Hello,

We supply robotics kits to schools and hobby clubs and need a tracked robot chassis: a bare skid-steer base with its drive motors fitted. Owners add their own controller, motor driver, battery and wiring. We expect to sell 3,000 a year. It should be a middle-priced product. Cost matters, but it has to last in a classroom.

It must carry 2.3 kg on top, turn on the spot on carpet, and reach 0.3 m/s unladen on the level. With the full load it should climb a 20 degree carpeted ramp and cross cables and books up to 15 mm thick. The supply is nominally 9 V, from packs that range from 7 to 12 V. Use is indoors and dry, with dust and carpet fluff.

It has to fit our storage tray, 310 mm long, 280 mm wide and 130 mm high, and weigh no more than 1.2 kg bare. We need 170 x 110 mm on top, clear of the chassis' own fixings, with plenty of places to fix boards and to pass leads through.

It must also take two servos:
- a standard one: body 40.7 x 20.2 mm, M3 screws on 48 to 49.5 by 10 mm
- a 9 g one: body 23.2 x 12.4 mm, M2 screws up to 28.6 mm apart

Two white headlamps should show which end is the front.

A pupil should be able to mend a worn or broken track with hand tools. We can pack a few small spares.

Our maker is a small metalwork and plastics shop. It assembles by hand, and its tooling budget won't stretch to separate left and right versions of a tool.

Regards,
Purchasing, classroom robotics

---

Positions are in mm: x from the middle of the deck toward the rear, z up from the floor.

**1. What the drive must pull**

I allow 1.05 kg for the chassis, so the laden weight is (1.05 + 2.3) x 9.81 = 33 N.
- Ramp: 33 x sin 20° = 11 N, or 5.6 N a track.
- Spin on carpet, with a friction coefficient of 1, 166 mm of ground contact and tracks 207 mm apart: 33 x 166 / 4 / 207 = 6.6 N a track. Carried by the wheels alone, at a mean 55 mm from their middle, it takes 33 x 55 / 207 = 8.8 N.
- Jammed track: the motor stalls. This is the worst load on the structure.

**2. A linked track, the same on both sides**

A one-piece moulded belt has few parts. At this loop length, 616 mm, it needs a mould for a ring almost 200 mm across, and one tear scraps it. I choose small hinged links: 81 a side at 7.6 mm pitch, in acetal, on 1.2 mm stainless pins. One link design serves both sides, with its driving stubs outward.

**3. The sprocket goes high, between the ends**

- At ground level, the teeth reach 3.2 mm beyond the hinge line and the tread only 3.25 mm. The tips would run at floor level, in the carpet.
- At the raised front wheel the wrap is generous, but the motors would lie ahead of the deck, where a chair leg between the tracks would hit them.
- At x -30.5, z 77.5 the motors sit under the deck. They end 15 mm ahead of the standard servo's window.

The price is wrap: the track bends only about 30° over the sprocket, so about two hinges are engaged. The tooth flanks therefore lean only 12°, about the friction angle of acetal on ABS, so that the pull doesn't lift the track out. Two rings of 20 teeth share the pull.

**4. Motor against load**

I buy a 25 mm gearmotor for 9 V: 200 rpm free, 0.22 N m rated, 0.70 N m at stall. A 12 V pack raises the stall to 0.70 x 12 / 9 = 0.93 N m. The pitch radius is 24.3 mm.
- Rated pull: 0.22 / 0.0243 = 9 N a track, against 5.6 N on the ramp and 6.6 to 8.8 N in a spin. Both together, 12 to 14 N, exceed the rating by a third or more; the motor's maker must say for how long they may.
- Stall pull on 12 V, the worst case: 0.93 / 0.0243 = 38 N.
- Free speed: 20 x 7.6 mm x 200 / 60 = 0.507 m/s at 9 V, and 0.507 x 7 / 9 = 0.39 m/s on a 7 V pack.

There is no outer bearing. At stall the 38 N acts about 32 mm outside the gearhead's bush, so the 4 mm shaft sees 1.2 N m, or about 200 MPa in bending. An outboard bearing would need another bracket outside each track.

**5. A deck on two side plates**

One folded channel would save eight screws and nuts. But the sides need 2.5 mm sheet and the deck only 2 mm, and one bent side would scrap the whole frame. So there are three pieces in 5052 aluminium.
- The deck is 195 x 150 mm. The payload at mid-span gives about 9 MPa across the line with most openings.
- Both side plates come from one blank, with the tabs folded opposite ways.
- The plates' lower edge is at z 19, to pass 15 mm objects.
- The front lip carries the lamps 58 mm apart and tilts them 8° upward.

**6. Five identical wheels a side**

Four ground wheels stand at x -60, -6, 48 and 106. The front idler is raised to z 61, so the track meets a 15 mm edge on a 32° slope. All are 47.5 mm across.

Each wheel has an inner drum and an outer dish, and the track's two guide horns run between them. A hard flange on the dish takes the outward side load in turns, so the soft tyre doesn't have to.

Ball bearings would mean 20 a chassis, open to fluff. Instead the wheel runs on a 6 mm brass sleeve clamped by an M3 bolt. The nut can be tight while the wheel keeps 0.2 mm of play and 0.6 mm of end float. At stall the idler carries about 71 N and the rear wheel 75 N, or 75 / (12 x 6) = 1 MPa on its main land. It also bends the axle by 75 x 27 = 2,000 N mm, too much for an M3 bolt unless the sleeve stays clamped; the tightening torque is still to be worked out.

**7. Taking up wear**

The idler's bolt moves 2.5 mm each way in a slot. The whole 5 mm takes up 5 x (cos 11° + cos 32°) = 9 mm of track, more than one link. A worn track is shortened by a link; a broken link is replaced.

**Making**

- Deck and side plates: laser-cut, folded, anodised black. The tab holes are drilled after folding, as they lie close to the bend.
- Couplings: turned in 6061 aluminium, with milled flats.
- Sprocket halves, drums and dishes: moulded ABS. Splitting the sprocket between its rings lets each half leave a straight-pull mould.
- Tyres: TPE moulded onto the dishes.
- Links: moulded acetal. At 486,000 a year they justify a mould with slides for the pin bores.
- Pins: cold-formed and knurled wire. Sleeves: sawn tube.
- Bought: gearmotors, lamp holders, 8 mm LEDs, screws, nuts and washers, and the loose rubber wedges.

**Leads**

The chassis ends at two solder tags on each motor and two legs on each LED. Each LED needs its own resistor, (12 - 3.2) / 0.02 = 440 ohms for a 12 V pack. Three 14 mm ports and four 7.5 mm holes take leads through the deck. The motor tails face each other with 48 mm between the cans. Each driver channel must stand 4.5 A at stall and limit the current to that, and the pack needs a fuse.

**Assembly**

1. Screw the side plates under the deck, tabs inward.
2. Fit the lamps to the lip.
3. Fit each motor with two M3 x 4 screws, at 0.4 N m. They enter 1.5 mm; beyond 2 mm they would meet the gears.
4. Push each coupling home on its shaft, tighten its side screw on the flat, then add both sprocket halves, the washer and the screw.
5. Bond the dishes to the drums, grease the hubs, add sleeves, washers and bolts, and bolt the wheels on.
6. Pin 81 links into a strip in a jig, wrap it round with the idler slid back, and close it with one pin on the upper run.
7. Set the idler out until the track is just taut at its tightest point.

To open a track, roll the chosen pin to the rear upper run, behind x 70. No plate stands behind the track there, so a thin punch can drive the pin out from inside.

**Check against the brief**

| Target | Verdict |
|---|---|
| Tray 310 x 280 x 130 | Met: 278 x 251 x 113 with the idler fully out |
| 1.2 kg bare | Estimated 1.05 kg; to be weighed |
| 2.3 kg on top | Met for deck strength: 9 MPa against a yield of 193 MPa |
| 0.3 m/s unladen | 0.51 m/s free at 9 V and 0.39 m/s on a 7 V pack; running drag to be tested |
| 20° carpeted ramp, laden | Pull met, 18 N against 11 N; drag and grip to be tested |
| Turn on the spot on carpet | Not shown: 9 N rated against 6.6 to 8.8 N a track, before drag; motor current to be measured in a laden spin |
| 15 mm objects | Clearance met at 19 mm; climbing to be tested |
| 9 V, 7 to 12 V packs | The motor runs on all of them; above 9 V only with a driver that limits the current to 4.5 A |
| 170 x 110 clear on top | Met: 195 long, 129 between screw heads; 33 holes of 3.5 mm clear of the side plates' tabs and 24 of 2.8 mm, for boards and servo horns |
| Both servos | Met: windows 41.2 x 21 and 24 x 12.6, screw slots to 49.5 x 10 and 28.6 |
| Two white headlamps | Met: in the front lip |
| No left and right tools | Met: one plate blank, one link mould |
| Track mended by hand | Provided for; to be tried with pupils |
| Dust and fluff | To be tested; nothing is sealed |
| Lasts in a classroom | Not shown; a running test must cover the gearhead bush |
| Middle price | Not costed; parts, labour and six moulds have yet to be priced |

**Weak spots still open**

- The gearhead bush carries the whole track pull and will wear first. I must ask the motor's maker for its permitted side load and the shaft's strength; if they fall short, an outboard bearing must be added.
- A 12 V stall without the current limit stresses the ends of the side plates to an estimated 170 MPa, against a yield of 193 MPa. This is still to be tested. Geared for 150 rpm, the same motor would stress them to 170 x 4 / 3 = 227 MPa, past the yield, and a 7 V pack would give only 0.30 m/s before drag. The price of 200 rpm is a rated pull of 9 N a track, enough for the ramp, barely for a spin and well short of both together. The current limit only slows the motor's heating: stalled on 12 V it would otherwise draw 4.5 x 12 / 9 = 6 A, and heat up (6 / 4.5)² = 1.8 times as fast. Even 4.5 A heats it (4.5 / 1.2)² = 14 times as fast as its rated current, so the driver must also cut off a stalled motor.
- Hard acetal links will slip on smooth ramps well below 20°.
- A tall load can tip it forward on the way down a ramp. With the laden centre of mass 120 mm up, the weight shifts 120 x tan 20° = 44 mm forward, and the front ground wheel is only 60 mm ahead of the deck's middle. A sudden stop can use up the 16 mm left: tracks locked on carpet, with a friction coefficient of 1, shift the weight 120 mm in all and tip it. So the instructions have the owner's controller take at least 1 s to stop, which is still to be tested on the ramp with a tall load; from 0.507 x 12 / 9 = 0.68 m/s on a 12 V pack, that adds only 120 x 0.68 / (9.81 x cos 20°) = 9 mm.
- There is no suspension and no brake. Only gear friction and a shorted motor hold it on a slope. Switched off, it could roll into a pupil, so the kit is to include a pair of rubber wedges, not in the model yet, for parking on a slope, one below the front of each track. Their faces slope 30°. Parked nose down, the laden robot climbs them only at 33 x (106 x cos 20° + 120 x sin 20°) x sin 30° / (166 x cos 30° + 28.5 x sin 30°) = 15 N, against the ramp's 11 N. Nose up, with 60 in place of 106, 10 N would do, so the instructions have it parked nose down. The wedges are still to be tested with the full load on the 20° ramp. The instructions also keep pupils away from the foot of the ramp, as the robot can still roll when its battery runs out, or tip when a track jams.

design.py (build123d, millimetres) builds the pieces and their assembly, and ends with product, the parts list, where each made piece names the folder of its shop programs. Its other words: bodies: what moves as one, the first standing still; joins: how the copies of a body hold; joints: a tree, each at 0 in the pose drawn; loops: pins that close a linkage; couples: gears, screws, belts and cables; rolls: how it runs on the floor; order: each copy with the way it comes from, and how far; show: about six seconds of the product at work; along: threaded on before the wire is fixed; carries: the load of its use; yearly: how many are made in a year; spec: the ratings, loads, sizes and flows of such a product; drives: what moves each axis; tools: tool points with their payload. Part 1 of 2:

FILE: design.py
"""Tracked skid-steer robot chassis: a perforated deck on two side plates, two gearmotors and two link tracks.

x runs toward the rear, y across, z up from the floor. Pieces on an axle are built along z, outward from the side plate's outer face.
"""
import math

from build123d import *


# ---------------------------------------------------------------- frame
SHEET, BEND_R = 2, 2  # the deck
PLATE_T, PLATE_BEND_R = 2.5, 2.5  # the side plates
M3, M3_CLEAR = 3, 3.4
DECK_L, DECK_W, DECK_CORNER, DECK_Z = 195, 150, 10, 110
LIP_W, LIP_L, LIP_CORNER, LIP_ANGLE = 105, 26, 13, 82
LAMP_Y, LAMP_DROP, LAMP_HOLE = 29, 11, 12.4
DECK_SCREW_X, DECK_SCREW_Y = (-61, -31.5, 31.5, 61), 67.5
CORNER_HOLE = (87.5, 65)
GROUP_X, GROUP_HOLES = 46.5, ((14.5, 43.5), (8, 48.5), (8, 62.5))
MOUNT_D, BOARD_D, GROMMET_D, PORT_D = 3.5, 2.8, 7.5, 14
MOUNT_HOLES = ((-77, 41), (-16, 41), (-10, 67), (10, 67), (25, 0), (51, 0), (56, 7), (61, 0))  # these four lists are mirrored across the deck
HORN_HOLES = ((27, 10.5), (34, 3.5), (34, 10.5), (34, 17.5), (41, 0), (41, 10.5))
GROMMET_HOLES = ((-70.5, 31), (-46.5, 36.5))
PORTS = ((0, 43), (74, 0))
BOARD_HOLES = ((-62, 25.5), (-62, 20.5), (-49.5, 18.5), (-22.5, 18.5), (-16, 20.5), (-16, 25.5), (-38, -11.5),
               (-62, -20.5), (-57.5, -24), (-37, -24), (-30, -24), (-22.5, -24), (-16, -20.5))
DECK_SLOTS = (  # x, y, length, width, angle; mirrored across the deck
    (-87.5, 0, 83, 3.5, 90), (87.5, 0, 83, 3.5, 90), (-45.5, 0, 29, 2.8, 90), (0, 57.5, 22, 3, 0), (31, 33, 22, 3, 0),
    (-80, 58, 19, 3, 45), (80, 58, 19, 3, -45))
SERVO_X, SERVO_WINDOW, SERVO_PITCH = 7.5, (21, 41.2), 10  # takes a standard servo (S3003, MG996R): body to 40.7 x 20.2
SERVO_NOTCH = (49.5 + M3_CLEAR, M3_CLEAR)  # overall length, width: four M3 screws on 48 to 49.5 x 10
MICRO_X, MICRO_WINDOW, MICRO_NOTCH = -74.5, (12.6, 24), (31, 2.4)  # takes a 9 g servo (SG90, MG90S): body to 12.4 x 23.2, two M2 screws to 28.6 apart

PLATE_OUT = 77
PLATE_IN = PLATE_OUT - PLATE_T
PLATE_TOP, PLATE_BOTTOM = DECK_Z - SHEET, 19
PLATE_BEND_Z = PLATE_TOP - PLATE_T - PLATE_BEND_R
TOWER_X, TAB_GAP, TAB_W, TAB_RELIEF = 70, 45, 9.5, 0.5
PLATE_CORNERS = (  # x, z, radius; from the front of the tower round the bottom to its rear
    (-TOWER_X, 80, 9), (-128, 64.5, 7.5), (-69.5, PLATE_BOTTOM, 12), (115.5, PLATE_BOTTOM, 8), (115.5, 38, 10), (TOWER_X, 50.5, 17))
VENT_X, VENT_Z, VENT_PITCH, VENT_SLOT, VENT_ANGLE = (-75.5, -27, 25.5), 50.5, 7.8, (14.5, 3), 102
GRID_AT, GRID_PITCH, GRID_COUNT, GRID_D = (15.5, 83.5), 7.6, (6, 2), 2.5
SPARE_HOLE = (104, 36)

# ---------------------------------------------------------------- axes
AXLE_Z = 28.5
IDLER = (-112.1, 61)  # set out until the track is just taut at its tightest point
IDLER_TRAVEL = 2.5  # each way in a slot between two washers: 9 mm of track in all, which is more than one link
GROUND_WHEELS = [(x, AXLE_Z) for x in (-60, -6, 48, 106)]
AXLES = [IDLER, *GROUND_WHEELS]
SPROCKET = (-30.5, 77.5)

# ---------------------------------------------------------------- gearmotor, 25GA-370 face: 2 x M3 on 17, boss 7, shaft 4 with a flat of 3.5
GEARHEAD_D, GEARHEAD_L, CAN_D, CAN_L = 25, 20, 24.4, 30.5
BOSS_D, BOSS_L, BOSS_HOLE, MOTOR_PITCH = 7, 2.5, 7.5, 17
MOTOR_TAP_L = 2  # as far as a screw may enter the face: the gears lie behind
MOTOR_SCREW_L = 4  # it stops short of the gears, and is tightened to 0.4 N m
SHAFT_D, SHAFT_UNDER, SHAFT_L, SHAFT_FLAT, FLAT_L, SHAFT_IN, SHAFT_LEAD = 4, 0.03, 14.5, 3.5, 8, 6, 0.3
SPARE_PITCH, SPARE_DROP = 31, 7  # two spare holes beside the motor

# ---------------------------------------------------------------- coupling
COUPLING_D, COUPLING_Z, SHOULDER_Z = 12, 3, 19
BORE_L = SHAFT_L - PLATE_T - COUPLING_Z  # its flat floor stops on the shaft's end, which puts the sprocket in line with the track
BORE_DRILL, SIDE_SCREW_Z, SIDE_SCREW_L = 3.7, 8, 6
STUB_D, STUB_FLATS, STUB_END = 7, 5, 29.6
HUB_SCREW_D, HUB_SCREW_L, HUB_TAP_DRILL, HUB_TAP_L, HUB_DRILL_L = 2.5, 8, 2.05, 8, 10
HUB_WASHER = (2.7, 8, 0.8)  # DIN 9021; it spans the flatted bore
EDGE = 0.4

# ---------------------------------------------------------------- track link: x from its own hinge to the next, y from the inner edge, z toward the tread
PITCH, LINKS, TRACK_W, TRACK_Z = 7.6, 81, 42.5, 5.5
KNUCKLE_R, HINGE_GAP, SIDE_GAP = 1.5, 0.3, 0.2
BAR_H, BAR_TOP, BAR_RAMP = 3.25, 2.1, 3.5
BAR_NOTCH, BAR_NOTCH_H = (12.2, 15.2), 2.5  # the two outer knuckles carry the next bar on at this height
KNUCKLES = ((1.8, 4.3), (21.4, 24.2), (31.4, 34.2))
BAR_DIMPLES = ((6, 0.9, 2.4), (25.6, 1.4, 3), (40.4, 0.9, 2.4))  # y, d, height of the floor
WEB_W = 38.7
WINDOW = (10.4, 13.8)
BRIDGE_W, BRIDGE_Z = 1.2, (2.1, 3)
POCKETS = ((4.5, 10.4, 5.6, 9.6), (14.8, 21.2, 15.6, 19.8), (24.4, 31.2, 25.2, 30), (34.4, 38.7, 34.8, 38))  # y at the bar, y at the tip
RIB_W, RIB_H, EDGE_BLOCK_H = 0.8, 1.7, 1.2
HORN_X, HORN_H, HORN_ROOT, HORN_TIP = 3.7, 6, (3.6, 2.6), (2.4, 1.6)
HORN_Y = (19.5, 34)  # the horns run between the wheels' two discs and hold the track both ways
PIN_D, PIN_L, PIN_POINT, PIN_LEAD = 1.2, 39, (0.5, 0.8), 0.3  # the point's diameter and length
KNURL_D, KNURL_L, KNURL_SEAT = 1.44, 5, 1.36  # over the crests, which bite into the seat and press its acetal into the valleys between them
PIN_SUNK, PIN_MOUTH = 2.5, 1.45  # the knurl lies behind the outer tooth ring, and passes the stub's end without touching
BAR_BORE, KNUCKLE_BORE = 1.3, 1.4  # the pin is fast in the bar and turns in the knuckles
LINK_BORES = (((BAR_BORE - PIN_D) / 2, BAR_BORE), (PITCH - (KNUCKLE_BORE - PIN_D) / 2, KNUCKLE_BORE))  # x, d: set in by their play, so a pulled link keeps PITCH
KNURL_Y = TRACK_W - PIN_SUNK - KNURL_L
HINGE_RANGE = (-15, 50)  # backward until the ribs meet the bar, forward until the horns meet
GROUND_PIN, GROUND_PIN_X = 30, -56.7  # counted forward from the top of the sprocket, this hinge is the first behind the front ground wheel

# ---------------------------------------------------------------- sprocket
TEETH, SPOKES = 20, 10
PITCH_R = PITCH / 2 / math.sin(math.pi / TEETH)
ROOT_R, TOOTH_W = 22.75, 3.9  # the width is on the pitch circle
FLANK, TIP_R, TIP_ROUND = 12, 27.5, 1.2  # straight flanks at the friction angle of acetal on ABS, so that the pull doesn't lift the stubs
INNER_TIP_R, INNER_TIP_ROUND = 25.9, 0.9  # the same flanks, so that both rings share the pull; the tips clear the links' bridges
RING_T, RING_R, BEAD_R, BEAD_H = 2.2, 17.8, 19.8, 0.7
OUTER_RING_Z = TRACK_Z + TRACK_W - RING_T
INNER_RING_Z = TRACK_Z + sum(WINDOW) / 2 - RING_T / 2
RIVET_R, RIVET_D, BAND_R, BAND_H = 21, 1.3, 22.2, 0.3
SPLIT_Z, WAIST_R, LUG_H = 30, 12.4, 3
HUB_R, HUB_Z, HUB_BEAD_R, HUB_BORE_R, HUB_FLOOR = 10.7, 43.8, 8.3, 5.5, 1.8
SPOKE_W = (2.2, 1.3)  # at the waist, at the ring
SPOKE_BACK = ((WAIST_R, SPLIT_Z), (14, 39.5), (RING_R + 0.1, OUTER_RING_Z))
WALL, FIT, DRAFT = 1.6, 0.1, 1

# ---------------------------------------------------------------- wheel and axle
WHEEL_R = AXLE_Z - BAR_H - KNUCKLE_R
DRUM_R = WHEEL_R - 0.05  # the soft tyre stands a little proud of the drum, and gives under load
DRUM_Z, DRUM_WEB_Z = (14, 23), 16
SPIGOT_R, DRUM_BOSS_R, DRUM_EYE_R, DRUM_EYE_D, HUB_WALL = 4.1, 6.5, 11.5, 4.5, 1.1
DRUM_RELIEF = (0.4, 1.4)  # the tread's inner edge falls away in two steps, and the gate's scar lies on the second
TYRE_Z, RIM_R, DISH_R, DISH_Z, DISH_FLOOR_Z = (42.4, 46), 21, 19.2, 45.3, 42.2
FLANGE_R, FLANGE_Z = 23, 41.2  # the dish's hard flange behind the tyre takes the side load of the track's horns
SEAT_R, SEAT_Z, SEAT_BORE_R = 20.6, 44, 18  # the rim under the tyre
CAP_R, CAP_Z, CAP_BORE_R, STUD_R, STUD_D, STUD_H = 7.2, 43, 4.8, 6, 1.6, 0.9
STEM_R, STEM_Z = CAP_BORE_R + WALL, (31, DISH_FLOOR_Z - WALL)  # the dish's stem is bonded into the drum's hub
JOURNAL_Z, JOURNAL_WALL = 21, 1.4  # the dish's bearing runs from here to its floor, under the middle of the track
SLEEVE_D, SLEEVE_BORE, SLEEVE_L, RUN_PLAY, END_FLOAT, LAND_L = 6, 3.2, 32.5, 0.2, 0.3, 3  # the hub's room between its two lands holds silicone grease
AXLE_WASHER = (3.2, 9, 0.8)  # bore, outside, thickness: DIN 9021, at both ends of each sleeve and under each idler's nut
SLEEVE_Z = AXLE_WASHER[2]
SLEEVE_END = SLEEVE_Z + SLEEVE_L
SPIGOT_Z, WELL_Z = SLEEVE_Z + END_FLOAT, SLEEVE_END - END_FLOAT
AXLE_BOLT_L = 50

# ---------------------------------------------------------------- lamp: 8 mm LED holder, thread M12 x 0.75
BEZEL_THREAD, BEZEL_PITCH, BEZEL_BACK, BEZEL_D, BEZEL_H = 12, 0.75, 8, (14, 13), 5.8
LAMP_WASHER_D, LAMP_WASHER_T, LAMP_NUT_AF, LAMP_NUT_T = 17.5, 1, 15, 2.5
LED_D, LED_TIP, LED_FLANGE_D, LED_FLANGE_Z, LEG_PITCH, LEG_W, LEG_END = 8, 6, 9, (-5, -3), 2.54, 0.5, -26
PLUG_D, PLUG_CAP_D, PLUG_CAP_T = 9.3, 11.5, 0.8

UP = (Align.CENTER, Align.CENTER, Align.MIN)


def lean(depth, angle=DRAFT):
    """How far a drafted wall leans over that depth."""
    return depth * math.tan(math.radians(angle))


def across(points):
    """The points with their mirror images across the middle line."""
    return sorted({(x, side * y) for x, y in points for side in (1, -1)})


# ================================================================ sheet metal
def deck_sketch():
    with BuildSketch() as deck:
        RectangleRounded(DECK_L, DECK_W, DECK_CORNER)
        groups = [(end * GROUP_X + way * x, y) for end in (1, -1) for way in (1, -1) for x, y in GROUP_HOLES]
        corners = [(end * CORNER_HOLE[0], CORNER_HOLE[1]) for end in (1, -1)]
        for d, places in ((M3_CLEAR, across((x, DECK_SCREW_Y) for x in DECK_SCREW_X)), (MOUNT_D, across([*MOUNT_HOLES, *groups, *corners])),
                          (BOARD_D, [*across(HORN_HOLES), *BOARD_HOLES]), (GROMMET_D, across(GROMMET_HOLES)), (PORT_D, across(PORTS))):
            with Locations(*places):
                Circle(d / 2, mode=Mode.SUBTRACT)
        for x, y, length, width, angle in DECK_SLOTS:
            for side in (1, -1) if y else (1,):
                with Locations((x, side * y)):
                    SlotOverall(length, width, rotation=side * angle, mode=Mode.SUBTRACT)
        with Locations((SERVO_X, 0)):
            Rectangle(*SERVO_WINDOW, mode=Mode.SUBTRACT)
            with GridLocations(SERVO_PITCH, 0, 2, 1):
                SlotOverall(*SERVO_NOTCH, rotation=90, mode=Mode.SUBTRACT)
        with Locations((MICRO_X, 0)):
            Rectangle(*MICRO_WINDOW, mode=Mode.SUBTRACT)
            SlotOverall(*MICRO_NOTCH, rotation=90, mode=Mode.SUBTRACT)
    return deck.sketch


def lip_sketch():
    """The lip, from the end of its bend toward -x."""
    with BuildSketch() as lip:
        Rectangle(LIP_L, LIP_W, align=(Align.MAX, Align.CENTER))
        fillet(lip.vertices().group_by(Axis.X)[0], LIP_CORNER)
        with Locations(*across([(-LAMP_DROP, LAMP_Y)])):
            Circle(LAMP_HOLE / 2, mode=Mode.SUBTRACT)
    return lip.sketch


LIP_BEND = Axis((-DECK_L / 2, 0, -BEND_R), (0, -1, 0))
LIP_PLACE = Pos(LIP_BEND.position) * Rot(0, -LIP_ANGLE, 0) * Pos(0, 0, BEND_R)


def make_deck():
    with BuildPart() as deck:
        extrude(deck_sketch(), SHEET)
        with BuildSketch(Plane.YZ.offset(-DECK_L / 2)):
            Rectangle(LIP_W, SHEET, align=(Align.CENTER, Align.MIN))
        revolve(axis=LIP_BEND, revolution_arc=LIP_ANGLE)
        extrude(LIP_PLACE * lip_sketch(), SHEET)
    return deck.part


def plate_sketch():
    """The upright part of a side plate, in the chassis' x and z."""
    with BuildSketch() as plate:
        Polygon((-TOWER_X, PLATE_BEND_Z), *[corner[:2] for corner in PLATE_CORNERS], (TOWER_X, PLATE_BEND_Z), align=None)
        for x, z, radius in PLATE_CORNERS:
            fillet(plate.vertices().sort_by_distance((x, z, 0))[0], radius)
        with Locations((0, PLATE_BEND_Z)):
            Rectangle(TAB_GAP, 2 * TAB_RELIEF, mode=Mode.SUBTRACT)
        with Locations(*GROUND_WHEELS):
            Circle(M3_CLEAR / 2, mode=Mode.SUBTRACT)
        with Locations(IDLER):
            SlotCenterToCenter(2 * IDLER_TRAVEL, M3_CLEAR, mode=Mode.SUBTRACT)
        with Locations(SPROCKET):
            Circle(BOSS_HOLE / 2, mode=Mode.SUBTRACT)
            with Locations(*[(way * pitch / 2, -drop) for way in (1, -1) for pitch, drop in ((MOTOR_PITCH, 0), (SPARE_PITCH, SPARE_DROP))]):
                Circle(M3_CLEAR / 2, mode=Mode.SUBTRACT)
        with Locations(*[(x, VENT_Z) for x in VENT_X]), GridLocations(VENT_PITCH, 0, 3, 1):
            SlotOverall(*VENT_SLOT, rotation=VENT_ANGLE, mode=Mode.SUBTRACT)
        with Locations(GRID_AT), GridLocations(GRID_PITCH, GRID_PITCH, *GRID_COUNT):
            Circle(GRID_D / 2, mode=Mode.SUBTRACT)
        with Locations(SPARE_HOLE):
            Circle(GRID_D / 2, mode=Mode.SUBTRACT)
    return plate.sketch


TAB_L = TOWER_X - TAB_GAP / 2
TAB_X = [(end * (TOWER_X - TAB_L / 2), 0) for end in (1, -1)]
TAB_HOLES = [(x, PLATE_IN - DECK_SCREW_Y, PLATE_TOP) for x in DECK_SCREW_X]


def tab_sketch():
    """Both tabs, from the end of their bend toward +y."""
    with BuildSketch() as tabs:
        with Locations(*TAB_X):
            Rectangle(TAB_L, TAB_W, align=(Align.CENTER, Align.MIN))
        fillet(tabs.vertices().group_by(Axis.Y)[-1], PLATE_T / 2)
    return tabs.sketch


def make_left_plate():
    """Its inner face lies on y = 0."""
    with BuildPart() as plate:
        extrude(Plane.XZ * plate_sketch(), PLATE_T, dir=(0, -1, 0))
        with BuildSketch(Plane.XY.offset(PLATE_BEND_Z)):
            with Locations(*TAB_X):
                Rectangle(TAB_L, PLATE_T, align=(Align.CENTER, Align.MAX))
        revolve(axis=Axis((0, PLATE_BEND_R, PLATE_BEND_Z), (-1, 0, 0)), revolution_arc=90)
        extrude(Pos(0, PLATE_BEND_R, PLATE_TOP - PLATE_T) * tab_sketch(), PLATE_T)
        with Locations(*TAB_HOLES):
            Hole(M3_CLEAR / 2, PLATE_T)
    return plate.part


def make_right_plate():
    with BuildPart() as plate:
        add(make_left_plate())
        mirror(about=Plane.XZ, mode=Mode.REPLACE)
    return plate.part


# ================================================================ track
def seat_sketch():
    """Half the stub's bore, in x and y: the knurl's seat, the clear mouth and its lead-in."""
    seat, mouth, top = KNURL_SEAT / 2, PIN_MOUTH / 2, KNURL_Y + KNURL_L
    with BuildSketch() as bore:
        Polygon((0, KNURL_Y), (seat, KNURL_Y), (seat, top), (mouth, top + PIN_LEAD), (mouth, TRACK_W - PIN_LEAD), (mouth + PIN_LEAD, TRACK_W), (0, TRACK_W), align=None)
    return bore.sketch


def make_track_link():
    web_end = PITCH - KNUCKLE_R - HINGE_GAP
    bar_start = KNUCKLES[0][1] + SIDE_GAP
    with BuildPart() as link:
        # cross bar over the link's own hinge, ramped at both ends; its outer end is the sprocket's stub
        with BuildSketch(Plane.XZ.offset(-bar_start)):
            Circle(KNUCKLE_R)
            Polygon((-KNUCKLE_R, 0), (KNUCKLE_R, 0), (BAR_TOP / 2, BAR_H + 0.1), (-BAR_TOP / 2, BAR_H + 0.1), align=None)
            Circle(BAR_H, mode=Mode.INTERSECT)
        extrude(amount=bar_start - TRACK_W)
        with BuildSketch(Plane.YZ):
            for end, way, ramp in ((bar_start, 1, BAR_RAMP / 2), (TRACK_W, -1, BAR_RAMP)):
                with BuildLine():
                    TangentArc((end + way * ramp, BAR_H + 0.1), (end, KNUCKLE_R + HINGE_GAP), tangent=(-way, 0))
                    Polyline((end, KNUCKLE_R + HINGE_GAP), (end, BAR_H + 1), (end + way * ramp, BAR_H + 1), (end + way * ramp, BAR_H + 0.1))
                make_face()
            with Locations((BAR_NOTCH[0], BAR_NOTCH_H)):
                Rectangle(BAR_NOTCH[1] - BAR_NOTCH[0], BAR_H, align=Align.MIN)
        extrude(amount=KNUCKLE_R, both=True, mode=Mode.SUBTRACT)
        for y, d, floor in BAR_DIMPLES:
            with Locations((0, y, floor)):
                Cylinder(d / 2, BAR_H, align=UP, mode=Mode.SUBTRACT)
        # web, with the window for the inner tooth ring
        with BuildSketch():
            for x0, x1, y0, y1 in ((0, web_end, bar_start, WINDOW[0]), (0, web_end, WINDOW[1], WEB_W), (KNUCKLE_R + HINGE_GAP, web_end, 0, bar_start),
                                   *[(web_end, PITCH, *knuckle) for knuckle in KNUCKLES]):
                with Locations((x0, y0)):
                    Rectangle(x1 - x0, y1 - y0, align=Align.MIN)
        extrude(amount=-KNUCKLE_R)
        # ribs round the tread's pockets, and the block at the inner edge
        with BuildSketch():
            for y0, y1, tip0, tip1 in POCKETS:
                Polygon((0, y0), (KNUCKLE_R, y0), (web_end, tip0), (web_end, tip1), (KNUCKLE_R, y1), (0, y1), align=None)
                Polygon((0, y0 + RIB_W), (KNUCKLE_R, y0 + RIB_W), (web_end - RIB_W, tip0 + RIB_W), (web_end - RIB_W, tip1 - RIB_W),
                        (KNUCKLE_R, y1 - RIB_W), (0, y1 - RIB_W), align=None, mode=Mode.SUBTRACT)
        extrude(amount=RIB_H)
        with BuildSketch(), Locations((PITCH / 2, bar_start / 2)):
            Rectangle(2 * web_end - PITCH, bar_start)
            Rectangle(2 * (web_end - RIB_W) - PITCH, bar_start - 2 * RIB_W, mode=Mode.SUBTRACT)
        extrude(amount=EDGE_BLOCK_H)
        # bridge over the window
        with BuildSketch(Plane.YZ.offset(PITCH / 2)):
            with Locations((WINDOW[0] - 2 * RIB_W, 0)):
                Rectangle(WINDOW[1] - WINDOW[0] + 4 * RIB_W, BRIDGE_Z[1], align=Align.MIN)
            with Locations((WINDOW[0], 0)):
                Rectangle(WINDOW[1] - WINDOW[0], BRIDGE_Z[0], align=Align.MIN, mode=Mode.SUBTRACT)
        extrude(amount=BRIDGE_W / 2, both=True)
        # knuckles on the next hinge, and room for those of the link before
        for y0, y1 in KNUCKLES:
            with BuildSketch(Plane.XZ.offset(-y0)), Locations((PITCH, 0)):
                Circle(KNUCKLE_R)
                if y0 > bar_start:
                    Polygon((-KNUCKLE_R, 0), (KNUCKLE_R, 0), (BAR_TOP / 2, BAR_NOTCH_H), (-BAR_TOP / 2, BAR_NOTCH_H), align=None)
            extrude(amount=y0 - y1)
            with Locations((0, (y0 + y1) / 2, 0)):
                Box(2 * (KNUCKLE_R + HINGE_GAP), y1 - y0 + 2 * SIDE_GAP, 3 * BAR_H, mode=Mode.SUBTRACT)
        # guide horns
        for y in HORN_Y:
            for z, size in ((-KNUCKLE_R, HORN_ROOT), (-HORN_H, HORN_TIP)):
                with BuildSketch(Plane.XY.offset(z)), Locations((HORN_X, y)):
                    Rectangle(*size)
            loft()
        fillet(link.edges().group_by(Axis.Z)[0].filter_by(Axis.Y), HORN_TIP[0] / 2)
        # pin bores, and the knurl's seat in the stub
        with BuildSketch(Plane.XZ):
            for x, bore in LINK_BORES:
                with Locations((x, 0)):
                    Circle(bore / 2)
        extrude(amount=-TRACK_W, mode=Mode.SUBTRACT)
        revolve(seat_sketch(), Axis.Y, mode=Mode.SUBTRACT)
    return link.part


PIN_PROFILE = [(0, 0), (KNURL_D / 2, 0), (KNURL_D / 2, KNURL_L - PIN_LEAD), (PIN_D / 2, KNURL_L),
               (PIN_D / 2, PIN_L - PIN_POINT[1]), (PIN_POINT[0] / 2, PIN_L), (0, PIN_L)]


def make_track_pin():
    with BuildPart() as pin:
        with BuildSketch(Plane.XZ):
            Polygon(*PIN_PROFILE, align=None)
        revolve(axis=Axis.Z)
    return pin.part


def polar(centre, radius, angle):
    return centre[0] + radius * math.cos(angle), centre[1] + radius * math.sin(angle)


def heading(a, b):
    return math.atan2(b[1] - a[1], b[0] - a[0])


def sagging(start, end, links, hand):
    """The pins from start to end, where so many links hang in an arc. hand: 1 if the run goes anticlockwise round the loop, -1 if clockwise."""
    low, high = 1e-6, 0.2
    for _ in range(50):
        bend = (low + high) / 2
        low, high = (bend, high) if PITCH * math.sin(links * bend / 2) / math.sin(bend / 2) > math.dist(start, end) else (low, bend)
    pins = [start]
    for k in range(links - 1):
        pins.append(polar(pins[-1], PITCH, heading(start, end) + hand * bend * ((links - 1) / 2 - k)))
    return [*pins, end]


def grazing(pin, wheel, hand):
    """The heading of a taut link from that pin round the wheel."""
    reach, line = math.dist(pin, wheel), WHEEL_R + KNUCKLE_R
    corner = math.hypot(line, PITCH / 2)  # where the pins of a wrapped wheel lie
    tangent, chord = math.asin(min(1, line / reach)), math.acos(min(1, (reach ** 2 + PITCH ** 2 - corner ** 2) / (2 * reach * PITCH)))
    return heading(pin, wheel) - hand * max(tangent, chord)


def taut(start, wheels, hand):
    """Pins from the end of the ground run, round each of the wheels in turn, until one lies on the top of the last."""
    pins = [start]
    for wheel, following in zip(wheels, wheels[1:]):
        while hand * math.sin(grazing(pins[-1], following, hand) - grazing(pins[-1], wheel, hand)) > 0:
            pins.append(polar(pins[-1], PITCH, grazing(pins[-1], wheel, hand)))
    while pins[-1][1] < wheels[-1][1] + WHEEL_R / 2:
        pins.append(polar(pins[-1], PITCH, grazing(pins[-1], wheels[-1], hand)))
    return pins


def rising(start, wheels, hand, seat, links):
    """So many links from the end of the ground run: taut round the wheels, then sagging up to the sprocket's gap at the angle seat."""
    wrapped, seated = taut(start, wheels, hand), [polar(SPROCKET, PITCH_R, seat)]
    while True:
        free = sagging(wrapped[-1], seated[0], links + 2 - len(wrapped) - len(seated), hand)
        on_wheel = grazing(free[0], wheels[-1], hand)
        if hand * math.sin(heading(*free[:2]) - on_wheel) > 0:
            wrapped.append(polar(free[0], PITCH, on_wheel))
        elif math.dist(free[-2], SPROCKET) < PITCH_R:
            seated.insert(0, polar(SPROCKET, PITCH_R, seat - hand * len(seated) * 2 * math.pi / TEETH))
        else:
            return wrapped + free[1:-1] + seated


def track_pins(run=0.0):
    """x, z of each hinge, counted forward from the top of the sprocket, when the track has run so far."""
    steps, phase = divmod(run, PITCH)
    (front, _), (rear, _), x = GROUND_WHEELS[0], GROUND_WHEELS[-1], GROUND_PIN_X + phase
    first, last = math.floor((front - x) / PITCH), math.ceil((rear - x) / PITCH)
    ground = [(x + k * PITCH, BAR_H) for k in range(first, last + 1)]
    top, tooth = math.pi / 2 + 2 * math.pi * phase / (TEETH * PITCH), 2 * math.pi / TEETH
    pins = (rising(ground[0], [GROUND_WHEELS[0], IDLER], -1, top, GROUND_PIN + first)[::-1] + ground[1:-1]
            + rising(ground[-1], GROUND_WHEELS[-1:], 1, top - tooth, LINKS - 1 - GROUND_PIN - last))
    return [pins[(k + int(steps)) % LINKS] for k in range(LINKS)]


def hinge_bends(run=0.0):
    """How far each hinge is bent toward the wheels, in degrees."""
    pins = track_pins(run)
    ways = [heading(pins[k], pins[(k + 1) % LINKS]) for k in range(LINKS)]
    return [math.degrees(math.remainder(ways[k] - ways[k - 1], 2 * math.pi)) for k in range(LINKS)]


def link_places(side):
    """Both tracks have their stubs outward, so their links point opposite ways round the loop."""
    pins, places = track_pins(), []
    for ends in zip(pins, pins[1:] + pins[:1]):
        (x0, z0), (x1, z1) = ends[::-side]
        along = Vector(x1 - x0, 0, z1 - z0)
        places.append(Plane((x0, side * (PLATE_OUT + TRACK_Z), z0), x_dir=along, z_dir=along.cross(Vector(0, side, 0))).location)
    return places


# ================================================================ sprocket
def tooth_ring_sketch(tip_r, tip_round):
    with BuildSketch() as tooth:
        Polygon(*[(r, side * (TOOTH_W / 2 - lean(r - PITCH_R, FLANK))) for r, side in ((BAND_R, -1), (tip_r, -1), (tip_r, 1), (BAND_R, 1))], align=None)
        fillet(tooth.vertices().group_by(Axis.X)[-1], tip_round)
    with BuildSketch() as ring:
        Circle(ROOT_R)
        with PolarLocations(0, TEETH):
            add(tooth.sketch)
        Circle(RING_R, mode=Mode.SUBTRACT)
    return ring.sketch


def stub_sketch(play=0.0):
    """The coupling's driving end: round, with two flats."""
    with BuildSketch() as stub:
        Circle(STUB_D / 2 + play)
        Rectangle(STUB_FLATS + 2 * play, 2 * STUB_D, mode=Mode.INTERSECT)
    return stub.sketch


SPOKE_PHASE = 180 / TEETH
RING_FACE_Z = OUTER_RING_Z + RING_T


def spoke_sketch(play=0.0):
    """A spoke seen along the radius: it thins toward the ring."""
    root, top = SPOKE_W[0] / 2 + play, SPOKE_W[1] / 2 + play
    with BuildSketch(Plane.YZ) as spoke:
        Polygon((-root, SPLIT_Z), (root, SPLIT_Z), (top, RING_FACE_Z), (-top, RING_FACE_Z), align=None)
    return spoke.sketch


def make_outer_sprocket():
    floor, deep = SPLIT_Z + HUB_FLOOR, HUB_Z - SPLIT_Z
    hub_top = HUB_R - lean(deep, 0.6)
    with BuildPart() as spoke:
        with BuildSketch(Plane.XZ):
            with BuildLine():
                ThreePointArc(*SPOKE_BACK)
                Polyline(SPOKE_BACK[-1], (BEAD_R, OUTER_RING_Z), (BEAD_R, RING_FACE_Z), (RING_R, RING_FACE_Z))
                ThreePointArc((RING_R, RING_FACE_Z), (13.2, 44), (HUB_R - WALL / 2, 37))
                Polyline((HUB_R - WALL / 2, 37), (HUB_R - WALL / 2, SPLIT_Z), SPOKE_BACK[0])
            make_face()
        extrude(amount=SPOKE_W[0], both=True)
        extrude(spoke_sketch(), ROOT_R, dir=(1, 0, 0), mode=Mode.INTERSECT)
    with BuildPart() as sprocket:
        extrude(Pos(0, 0, OUTER_RING_Z) * tooth_ring_sketch(TIP_R, TIP_ROUND), RING_T)
        with BuildSketch(Plane.XY.offset(RING_FACE_Z)):
            Circle(BAND_R)
            Circle(RING_R, mode=Mode.SUBTRACT)
        extrude(amount=BAND_H)
        with BuildSketch(Plane.XY.offset(RING_FACE_Z)):
            Circle(BEAD_R)
            Circle(RING_R, mode=Mode.SUBTRACT)
            with PolarLocations(RIVET_R, TEETH):
                Circle(RIVET_D / 2)
        extrude(amount=BEAD_H)
        # hub: a well for the screw inside a cored wall
        with BuildSketch(Plane.XZ):
            Polygon((HUB_SCREW_D / 2 + 0.2, SPLIT_Z), (HUB_BORE_R + WALL - 0.3, SPLIT_Z), (HUB_BORE_R + WALL - 0.1, HUB_Z - WALL),
                    (HUB_R - WALL, HUB_Z - WALL), (HUB_R - WALL + 0.15, SPLIT_Z), (HUB_R, SPLIT_Z), (hub_top, HUB_Z), (HUB_BEAD_R, HUB_Z),
                    (HUB_BEAD_R, HUB_Z + BEAD_H), (HUB_BORE_R, HUB_Z + BEAD_H), (HUB_BORE_R - lean(deep), floor), (HUB_SCREW_D / 2 + 0.2, floor), align=None)
        revolve(axis=Axis.Z)
        with PolarLocations(0, SPOKES, SPOKE_PHASE):
            add(spoke.part)
    return sprocket.part


def make_inner_sprocket():
    face, web = INNER_RING_Z + RING_T, SPLIT_Z - WALL
    boss = STUB_D / 2 + WALL
    with BuildPart() as notch:
        extrude(spoke_sketch(FIT), ROOT_R, dir=(1, 0, 0))
    with BuildPart() as sprocket:
        # trumpet, web, boss and the collar that pilots the outer half
        with BuildSketch(Plane.XZ):
            with BuildLine():
                ThreePointArc((BEAD_R, face), (14.6, 23.2), (WAIST_R + 0.1, SPLIT_Z))
                Polyline((WAIST_R + 0.1, SPLIT_Z), (WAIST_R, SPLIT_Z + LUG_H), (HUB_R + FIT + EDGE, SPLIT_Z + LUG_H), (HUB_R + FIT, SPLIT_Z + LUG_H - EDGE),
                         (HUB_R + FIT, SPLIT_Z), (0, SPLIT_Z), (0, SHOULDER_Z), (boss, SHOULDER_Z), (boss + lean(web - SHOULDER_Z), web), (WAIST_R - WALL + 0.3, web))
                ThreePointArc((WAIST_R - WALL + 0.3, web), (13.4, 22.1), (BEAD_R - 0.5, INNER_RING_Z))
                Polyline((BEAD_R - 0.5, INNER_RING_Z), (RIVET_R, INNER_RING_Z), (RIVET_R, face), (BEAD_R, face))
            make_face()
        revolve(axis=Axis.Z)
        with BuildSketch(Plane.XY.offset(INNER_RING_Z)):
            add(tooth_ring_sketch(INNER_TIP_R, INNER_TIP_ROUND))
            Circle(BEAD_R, mode=Mode.SUBTRACT)
        extrude(amount=RING_T)
        with BuildSketch(Plane.XY.offset(face)), PolarLocations(RIVET_R, TEETH):
            Circle(RIVET_D / 2)
        extrude(amount=EDGE)
        with PolarLocations(0, SPOKES, SPOKE_PHASE):
            add(notch.part, mode=Mode.SUBTRACT)
        extrude(Pos(0, 0, SHOULDER_Z) * stub_sketch(FIT / 2 + lean(SPLIT_Z - SHOULDER_Z, 0.6)), SPLIT_Z - SHOULDER_Z, taper=0.6, mode=Mode.SUBTRACT)
        chamfer(sprocket.faces().filter_by(Plane.XY).sort_by_distance((0, 0, SHOULDER_Z))[0].inner_wires()[0].edges(), EDGE)
    return sprocket.part


def drill_point(d):
    return d / 2 / math.tan(math.radians(59))


def make_coupling():
    radius, stub, bore, tap = COUPLING_D / 2, STUB_D / 2, SHAFT_D / 2, HUB_SCREW_D / 2
    floor = COUPLING_Z + BORE_L
    tapped, cored = STUB_END - HUB_TAP_L, STUB_END - HUB_DRILL_L
    with BuildPart() as coupling:
        with BuildSketch(Plane.XZ):
            Polygon((0, floor), (bore - SHAFT_LEAD / 2, floor), (bore, floor - SHAFT_LEAD / 2), (bore, COUPLING_Z + EDGE),
                    (bore + EDGE, COUPLING_Z), (radius - EDGE, COUPLING_Z), (radius, COUPLING_Z + EDGE), (radius, SHOULDER_Z - EDGE), (radius - EDGE, SHOULDER_Z),
                    (stub, SHOULDER_Z), (stub, STUB_END - EDGE), (stub - EDGE, STUB_END), (tap + EDGE / 2, STUB_END), (tap, STUB_END - EDGE / 2), (tap, tapped),
                    (HUB_TAP_DRILL / 2, tapped), (HUB_TAP_DRILL / 2, cored), (0, cored - drill_point(HUB_TAP_DRILL)), align=None)
        revolve(axis=Axis.Z)
        with BuildSketch(Plane.XY.offset(SHOULDER_Z)), GridLocations(STUB_FLATS + STUB_D, 0, 2, 1):
            Rectangle(STUB_D, STUB_D)
        extrude(amount=STUB_END - SHOULDER_Z, mode=Mode.SUBTRACT)
        with Locations(Plane((radius, 0, SIDE_SCREW_Z), z_dir=(1, 0, 0))):
            Hole(M3 / 2, radius)
    return coupling.part


# ================================================================ wheel
BEARING_R = (SLEEVE_D + RUN_PLAY) / 2
JOURNAL_MIDDLE = (JOURNAL_Z + WELL_Z) / 2  # the bearing is drafted both ways from here


def make_wheel_dish():
    tip, under = STEM_Z
    floor, stem = WELL_Z, STEM_R - lean(under - tip, 0.6)
    well, mouth, journal = CAP_BORE_R - lean(CAP_Z - floor, 0.6), BEARING_R + lean(floor - JOURNAL_MIDDLE, 0.55), BEARING_R + JOURNAL_WALL
    with BuildPart() as dish:
        with BuildSketch(Plane.XZ) as section:
            Polygon((mouth, floor), (BEARING_R, JOURNAL_MIDDLE), (mouth, JOURNAL_Z + EDGE), (mouth + EDGE, JOURNAL_Z), (journal, JOURNAL_Z),
                    (journal + lean(tip - JOURNAL_Z), tip), (stem - EDGE, tip), (stem, tip + EDGE), (STEM_R, under), (CAP_R + WALL, under),
                    (SEAT_BORE_R, DISH_Z - WALL - 0.4), (SEAT_BORE_R + 0.2, FLANGE_Z), (FLANGE_R - EDGE, FLANGE_Z), (FLANGE_R, FLANGE_Z + EDGE),
                    (FLANGE_R, TYRE_Z[0]), (SEAT_R, TYRE_Z[0]), (SEAT_R, SEAT_Z), (DISH_R, SEAT_Z),
                    (DISH_R, DISH_Z), (CAP_R + WALL, DISH_FLOOR_Z), (CAP_R + 0.2, DISH_FLOOR_Z), (CAP_R, CAP_Z), (CAP_BORE_R, CAP_Z), (well, floor), align=None)
            for corner, radius in (((CAP_R + WALL, DISH_FLOOR_Z), 3), ((journal, tip), EDGE), ((STEM_R, under), EDGE), ((SEAT_BORE_R, DISH_Z - WALL), EDGE)):
                fillet(section.vertices().sort_by_distance((*corner, 0))[0], radius)
        revolve(axis=Axis.Z)
        with BuildSketch(Plane.XY.offset(CAP_Z)), PolarLocations(STUD_R, 6):
            Circle(STUD_D / 2)
        extrude(amount=STUD_H)
        fillet(dish.edges().filter_by_position(Axis.Z, CAP_Z + STUD_H - 0.01, CAP_Z + STUD_H + 0.01).filter_by(lambda edge: edge.length < 2 * math.pi * STUD_D), EDGE)
    return dish.part


def make_tyre():
    """It is moulded onto the dish's rim, in front of the flange."""
    back, front = TYRE_Z
    with BuildPart() as tyre:
        with BuildSketch(Plane.XZ) as section:
            Polygon((SEAT_R, back), (WHEEL_R - lean(front - back), back), (WHEEL_R, front - 1), (WHEEL_R - 1, front), (RIM_R, front),
                    (RIM_R - 0.8, DISH_Z - EDGE), (DISH_R, DISH_Z - EDGE), (DISH_R, SEAT_Z), (SEAT_R, SEAT_Z), align=None)
            for corner, radius in (((WHEEL_R - 1, front), 1), ((RIM_R, front), 0.6)):
                fillet(section.vertices().sort_by_distance((*corner, 0))[0], radius)
        revolve(axis=Axis.Z)
    return tyre.part


def make_wheel_drum():
    (inner, outer), mouth = DRUM_Z, STEM_Z[1]
    web, groove, land = DRUM_WEB_Z + WALL, inner + 1 + WALL, SPIGOT_Z + LAND_L
    socket, taper = STEM_R + FIT, lean(mouth - web, 0.6)
    with BuildPart() as drum:
        with BuildSketch(Plane.XZ) as section:
            Polygon((BEARING_R, SPIGOT_Z), (SPIGOT_R, SPIGOT_Z), (SPIGOT_R + lean(inner), inner + 1), (DRUM_BOSS_R, inner + 1), (DRUM_BOSS_R + 0.3, DRUM_WEB_Z),
                    (DISH_R, DRUM_WEB_Z), (DISH_R + 0.4, inner + 1), (RIM_R, inner + 1), (RIM_R + 0.4, inner), (DRUM_R - 0.6, inner),
                    (DRUM_R - FIT, inner + DRUM_RELIEF[0]), (DRUM_R, inner + DRUM_RELIEF[1]), (DRUM_R - lean(outer - inner, 0.6), outer), (DRUM_R - WALL, outer), (DRUM_R - WALL - lean(outer - groove), groove - 0.6),
                    (RIM_R, groove), (RIM_R - 1, web), (socket + HUB_WALL + taper, web), (socket + HUB_WALL, mouth), (socket + EDGE, mouth), (socket, mouth - EDGE),
                    (socket - taper, web), (BEARING_R + 0.1 + lean(web - land, 0.6), web), (BEARING_R + 0.1, land + 0.1), (BEARING_R, land), align=None)
            for corner in ((socket + HUB_WALL, web), (socket, web), (SPIGOT_R, inner + 1), (DRUM_R - WALL, groove - 0.6), (RIM_R, groove)):
                fillet(section.vertices().sort_by_distance((*corner, 0))[0], EDGE)
        revolve(axis=Axis.Z)
        with BuildSketch(Plane.XY.offset(DRUM_WEB_Z)), PolarLocations(DRUM_EYE_R, 3, 30):
            Circle(DRUM_EYE_D / 2)
            Circle(DRUM_EYE_D / 2 - 1, mode=Mode.SUBTRACT)
        extrude(amount=-1)
    return drum.part


def make_axle_sleeve():
    with BuildPart() as sleeve:
        with BuildSketch():
            Circle(SLEEVE_D / 2)
            Circle(SLEEVE_BORE / 2, mode=Mode.SUBTRACT)
        extrude(amount=SLEEVE_L)
    return sleeve.part


# ================================================================ bought parts
def make_gearmotor():
    tail = -GEARHEAD_L - CAN_L
    with BuildPart() as motor:
        with Locations((0, 0, -GEARHEAD_L)):
            Cylinder(GEARHEAD_D / 2, GEARHEAD_L, align=UP)
        with Locations((0, 0, tail)):
            Cylinder(CAN_D / 2, CAN_L, align=UP)
        chamfer(motor.edges().filter_by(GeomType.CIRCLE).filter_by(lambda edge: edge.radius > CAN_D / 2 + 0.1 or edge.center().Z < tail + 0.1), 0.25)
        for z, radius, width in ((-4, GEARHEAD_D / 2, 0.3), (-16, GEARHEAD_D / 2, 0.3), (-GEARHEAD_L - 0.3, CAN_D / 2, 0.6)):  # seams of the gearhead's sleeve
            with BuildSketch(Plane.XZ), Locations((radius, z)):
                Rectangle(2 * width, width)
            revolve(axis=Axis.Z, mode=Mode.SUBTRACT)
        for way in (1, -1):  # lanced magnet stops, a vent and the end cap's crimps
            with BuildSketch(Plane.XZ.offset(way * (CAN_D / 2 - 1))):
                for hand in (1, -1):
                    Polygon(*[(hand * x, z) for x, z in ((2, -28), (4.2, -28), (4.2, -33), (2.6, -37), (2, -37))][::-hand], align=None)
                with Locations((0, tail + 1.5)):
                    Rectangle(3, 3)
                with Locations((4, -GEARHEAD_L - 2)):
                    Circle(0.75)
            extrude(amount=way * 2, mode=Mode.SUBTRACT)
        Cylinder(BOSS_D / 2, BOSS_L, align=UP)
        with Locations((0, 0, tail - 1.8)):
            Cylinder(3.2, 1.8, align=UP)
        with BuildSketch(Plane.XY.offset(tail)), GridLocations(0, 17, 1, 2):  # solder tags
            Rectangle(2, 0.5)
        extrude(amount=-3.5)
        with Locations((0, 0, BOSS_L)):
            Hole(SHAFT_D / 2 + 0.02, BOSS_L + SHAFT_IN)
        with GridLocations(MOTOR_PITCH, 0, 2, 1):
            Hole(M3 / 2, MOTOR_TAP_L)
    return motor.part


def make_motor_shaft():
    with BuildPart() as shaft:
        with Locations((0, 0, -SHAFT_IN)):
            Cylinder((SHAFT_D - SHAFT_UNDER) / 2, SHAFT_IN + SHAFT_L, align=UP)
        chamfer(shaft.edges().sort_by(Axis.Z)[-1], SHAFT_LEAD)
        with Locations((SHAFT_FLAT - SHAFT_D / 2, 0, SHAFT_L - FLAT_L)):
            Box(SHAFT_D, SHAFT_D, FLAT_L, align=(Align.MIN, Align.CENTER, Align.MIN), mode=Mode.SUBTRACT)
    return shaft.part


def make_screw(d, length, head_d, head_h, key, crown):
    with BuildPart() as screw:
        Cylinder(head_d / 2, head_h, align=UP)
        fillet(screw.edges().sort_by(Axis.Z)[-1], crown)
        with Locations((0, 0, -length)):
            Cylinder(d / 2, length, align=UP)
        chamfer(screw.edges().sort_by(Axis.Z)[0], 0.12 * d)
        with BuildSketch(Plane.XY.offset(head_h)):
            RegularPolygon(key / 2, 6, major_radius=False)
        extrude(amount=-0.55 * head_h, mode=Mode.SUBTRACT)
    return screw.part


def make_cap_screw(length):
    """ISO 4762 M3."""
    return make_screw(3, length, 5.5, 3, 2.5, 0.3)


def make_nut(d=3, flats=5.5, height=2.4, collar=0.0):
    with BuildPart() as nut:
        with BuildSketch():
            RegularPolygon(flats / 2, 6, major_radius=False)
        extrude(amount=height)
        with BuildSketch(Plane.XZ):
            Polygon((0, 0), (flats / 2, 0), (flats * 0.6, flats * 0.08), (flats * 0.6, height - flats * 0.08), (flats / 2, height), (0, height), align=None)
        revolve(axis=Axis.Z, mode=Mode.INTERSECT)
        if collar:
            with Locations((0, 0, height)):
                Cylinder(flats / 2 - 0.15, collar, align=UP)
            fillet(nut.edges().sort_by(Axis.Z)[-1], 0.6)
        Hole(d / 2)
    return nut.part


def make_washer(bore, outside, thickness):
    with BuildPart() as washer:
        Cylinder(outside / 2, thickness, align=UP)
        Hole(bore / 2)
    return washer.part


def make_bezel():
    top, bore = LAMP_WASHER_T + BEZEL_H, LED_D / 2 + 0.1
    with BuildPart() as bezel:
        with BuildSketch(Plane.XZ):
            Polygon((PLUG_D / 2, -BEZEL_BACK), (BEZEL_THREAD / 2, -BEZEL_BACK), (BEZEL_THREAD / 2, LAMP_WASHER_T), (BEZEL_D[0] / 2, LAMP_WASHER_T),
                    (BEZEL_D[1] / 2, top), (BEZEL_D[1] / 2 - 0.6, top), (bore, 2), (bore, LED_FLANGE_Z[1]), (PLUG_D / 2, LED_FLANGE_Z[1]), align=None)
        revolve(axis=Axis.Z)
        fillet(bezel.edges().group_by(Axis.Z)[-1], 0.25)
    return bezel.part


def make_led():
    with BuildPart() as led:
        with Locations((0, 0, LED_FLANGE_Z[0])):
            Cylinder(LED_FLANGE_D / 2, LED_FLANGE_Z[1] - LED_FLANGE_Z[0], align=UP)
            Cylinder(LED_D / 2, LED_TIP - LED_D / 2 - LED_FLANGE_Z[0], align=UP)
        with Locations((0, 0, LED_TIP - LED_D / 2)):
            Sphere(LED_D / 2, arc_size1=0, align=UP)
        for y, end in ((LEG_PITCH / 2, LEG_END), (-LEG_PITCH / 2, LEG_END + 2)):  # the anode is the longer leg
            with Locations((0, y, end)):
                Box(LEG_W, LEG_W, LED_FLANGE_Z[0] - end, align=UP)
    return led.part


def make_lamp_plug():
    with BuildPart() as plug:
        with Locations((0, 0, -BEZEL_BACK - PLUG_CAP_T)):
            Cylinder(PLUG_CAP_D / 2, PLUG_CAP_T, align=UP)
            Cylinder(PLUG_D / 2 + 0.02, BEZEL_BACK + PLUG_CAP_T + LED_FLANGE_Z[0], align=UP)
        with GridLocations(0, LEG_PITCH, 1, 2):
            Hole(LEG_W)
    return plug.part


# ================================================================ assembly
SIDES = {"left": -1, "right": 1}


def axle(centre, side):
    """On the side plate's outer face, z outward along the axle, x along the chassis."""
    return Plane((centre[0], side * PLATE_OUT, centre[1]), x_dir=(1, 0, 0), z_dir=(0, side, 0)).location


def behind(thickness):
    """On the far face of so much metal, looking away from it."""
    return Pos(0, 0, -thickness) * Rot(180, 0, 0)

DECK_PLACE = Pos(0, 0, PLATE_TOP)
DECK_SCREWS = [Pos(x, side * DECK_SCREW_Y) for side in SIDES.values() for x in DECK_SCREW_X]
LAMPS = [DECK_PLACE * LIP_PLACE * Pos(-LAMP_DROP, side * LAMP_Y, SHEET) for side in SIDES.values()]
MOTORS = [axle(SPROCKET, side) for side in SIDES.values()]
DRIVES = [place * Rot(0, 0, 90 - SPOKE_PHASE) for place in MOTORS]
WHEELS = [axle(centre, side) for side in SIDES.values() for centre in AXLES]
IDLERS = [axle(IDLER, side) for side in SIDES.values()]
NUT_DEPTHS = [PLATE_T + AXLE_WASHER[2] * (centre == IDLER) for side in SIDES for centre in AXLES]

if __name__ == "__main__":
    links = [place for side in SIDES.values() for place in link_places(side)]
    link, pin = make_track_link(), make_track_pin()
    dish, tyre, drum, sleeve = make_wheel_dish(), make_tyre(), make_wheel_drum(), make_axle_sleeve()
    motor, shaft, coupling, inner, outer = make_gearmotor(), make_motor_shaft(), make_coupling(), make_inner_sprocket(), make_outer_sprocket()
    deck_screw, side_screw, axle_bolt = make_cap_screw(8), make_cap_screw(SIDE_SCREW_L), make_cap_screw(AXLE_BOLT_L)
    motor_screw, hub_screw = make_screw(3, MOTOR_SCREW_L, 5.7, 1.65, 2, 1.3), make_screw(HUB_SCREW_D, HUB_SCREW_L, 4.5, 2.5, 2, 0.25)
    nut, lock_nut = make_nut(), make_nut(collar=1.6)
    washer, hub_washer = make_washer(*AXLE_WASHER), make_washer(*HUB_WASHER)
    bezel, led, plug = make_bezel(), make_led(), make_lamp_plug()
    lamp_washer, lamp_nut = make_washer(LAMP_HOLE, LAMP_WASHER_D, LAMP_WASHER_T), make_nut(BEZEL_THREAD, LAMP_NUT_AF, LAMP_NUT_T)
    assembly = Compound(children=[
        DECK_PLACE * make_deck(),  # Deck-1
        Pos(0, -PLATE_IN, 0) * make_left_plate(),  # Left plate-1
        Pos(0, PLATE_IN, 0) * make_right_plate(),  # Right plate-1
        *[place * Pos(0, 0, DECK_Z) * deck_screw for place in DECK_SCREWS],  # Deck screw
        *[place * Pos(0, 0, PLATE_TOP) * behind(PLATE_T) * nut for place in DECK_SCREWS],  # Deck nut
        *[place * lamp_washer for place in LAMPS],  # Lamp washer
        *[place * bezel for place in LAMPS],  # Lamp bezel
        *[place * behind(SHEET) * Rot(0, 0, 30) * lamp_nut for place in LAMPS],  # Lamp nut
        *[place * led for place in LAMPS],  # LED
        *[place * plug for place in LAMPS],  # Lamp plug
        *[place * Pos(0, 0, -PLATE_T) * motor for place in MOTORS],  # Gearmotor
        *[place * Pos(way * MOTOR_PITCH / 2, 0) * motor_screw for place in MOTORS for way in (1, -1)],  # Motor screw
        *[place * Pos(0, 0, -PLATE_T) * shaft for place in DRIVES],  # Motor shaft
        *[place * coupling for place in DRIVES],  # Coupling
        *[place * Pos(SHAFT_FLAT - SHAFT_D / 2 + SIDE_SCREW_L, 0, SIDE_SCREW_Z) * Rot(0, 90, 0) * side_screw for place in DRIVES],  # Side screw
        *[place * inner for place in DRIVES],  # Inner sprocket
        *[place * outer for place in DRIVES],  # Outer sprocket
        *[place * Pos(0, 0, SPLIT_Z + HUB_FLOOR) * hub_washer for place in DRIVES],  # Sprocket washer
        *[place * Pos(0, 0, SPLIT_Z + HUB_FLOOR + HUB_WASHER[2]) * hub_screw for place in DRIVES],  # Sprocket screw
        *[place * drum for place in WHEELS],  # Wheel drum
        *[place * dish for place in WHEELS],  # Wheel dish
        *[place * tyre for place in WHEELS],  # Tyre
        *[place * washer for place in WHEELS],  # Thrust washer
        *[place * Pos(0, 0, SLEEVE_Z) * sleeve for place in WHEELS],  # Axle sleeve
        *[place * Pos(0, 0, SLEEVE_END) * washer for place in WHEELS],  # Axle washer
        *[place * Pos(0, 0, SLEEVE_END + AXLE_WASHER[2]) * axle_bolt for place in WHEELS],  # Axle bolt
        *[place * behind(PLATE_T) * washer for place in IDLERS],  # Idler washer
        *[place * behind(depth) * lock_nut for place, depth in zip(WHEELS, NUT_DEPTHS)],  # Axle nut
        *[place * link for place in links],  # Track link
        *[place * Pos(0, TRACK_W - PIN_SUNK, 0) * Rot(90, 0, 0) * pin for place in links],  # Track pin
    ])

# ================================================================ product
RATED_NM, STALL_NM, FREE_RPM, PAYLOAD_KG = 0.22, 0.93, 200, 2.3  # rated and free at 9 V, stalled on a 12 V pack
BLACK_ALUMINIUM = {"material": "aluminium 5052-H32", "finish": "#41444b anodised"}
GEARMOTOR = "DC gear motor 25GA-370, 9 V 1.2 A, 200 rpm"
LED_HOLDER = "LED holder 8 mm M12x0.75"
LARGE_WASHER = {"bought": "large washer DIN 9021 M3", "material": "steel", "finish": "blackened steel", "grams": 0.35}


def copies(name, first, count=1):
    return [f"{name}-{k}" for k in range(first, first + count)]


def thread(male, d, pitch, start, end):
    return {"male": male, "d": d, "pitch": pitch, "from": list(start), "to": list(end)}


TURN_RUN = TEETH * PITCH  # the track's run for one turn of the sprocket
PINS, BENDS = track_pins(), hinge_bends()
CLOSING_PIN = (GROUND_PIN + LINKS // 2 + 1) % LINKS


def link_at(point):
    """The link whose middle lies nearest to that x, z."""
    return min(range(LINKS), key=lambda k: math.dist(point, PINS[k]) + math.dist(point, PINS[(k + 1) % LINKS]))


bodies, joints, joins, drives, loops, couples = {"frame": ["Deck-1"]}, [], [], [], [], []
order = [{"put": ["Deck-1"]}]
forward = list(LAMPS[0].z_axis.direction)
backward = [-v for v in forward]
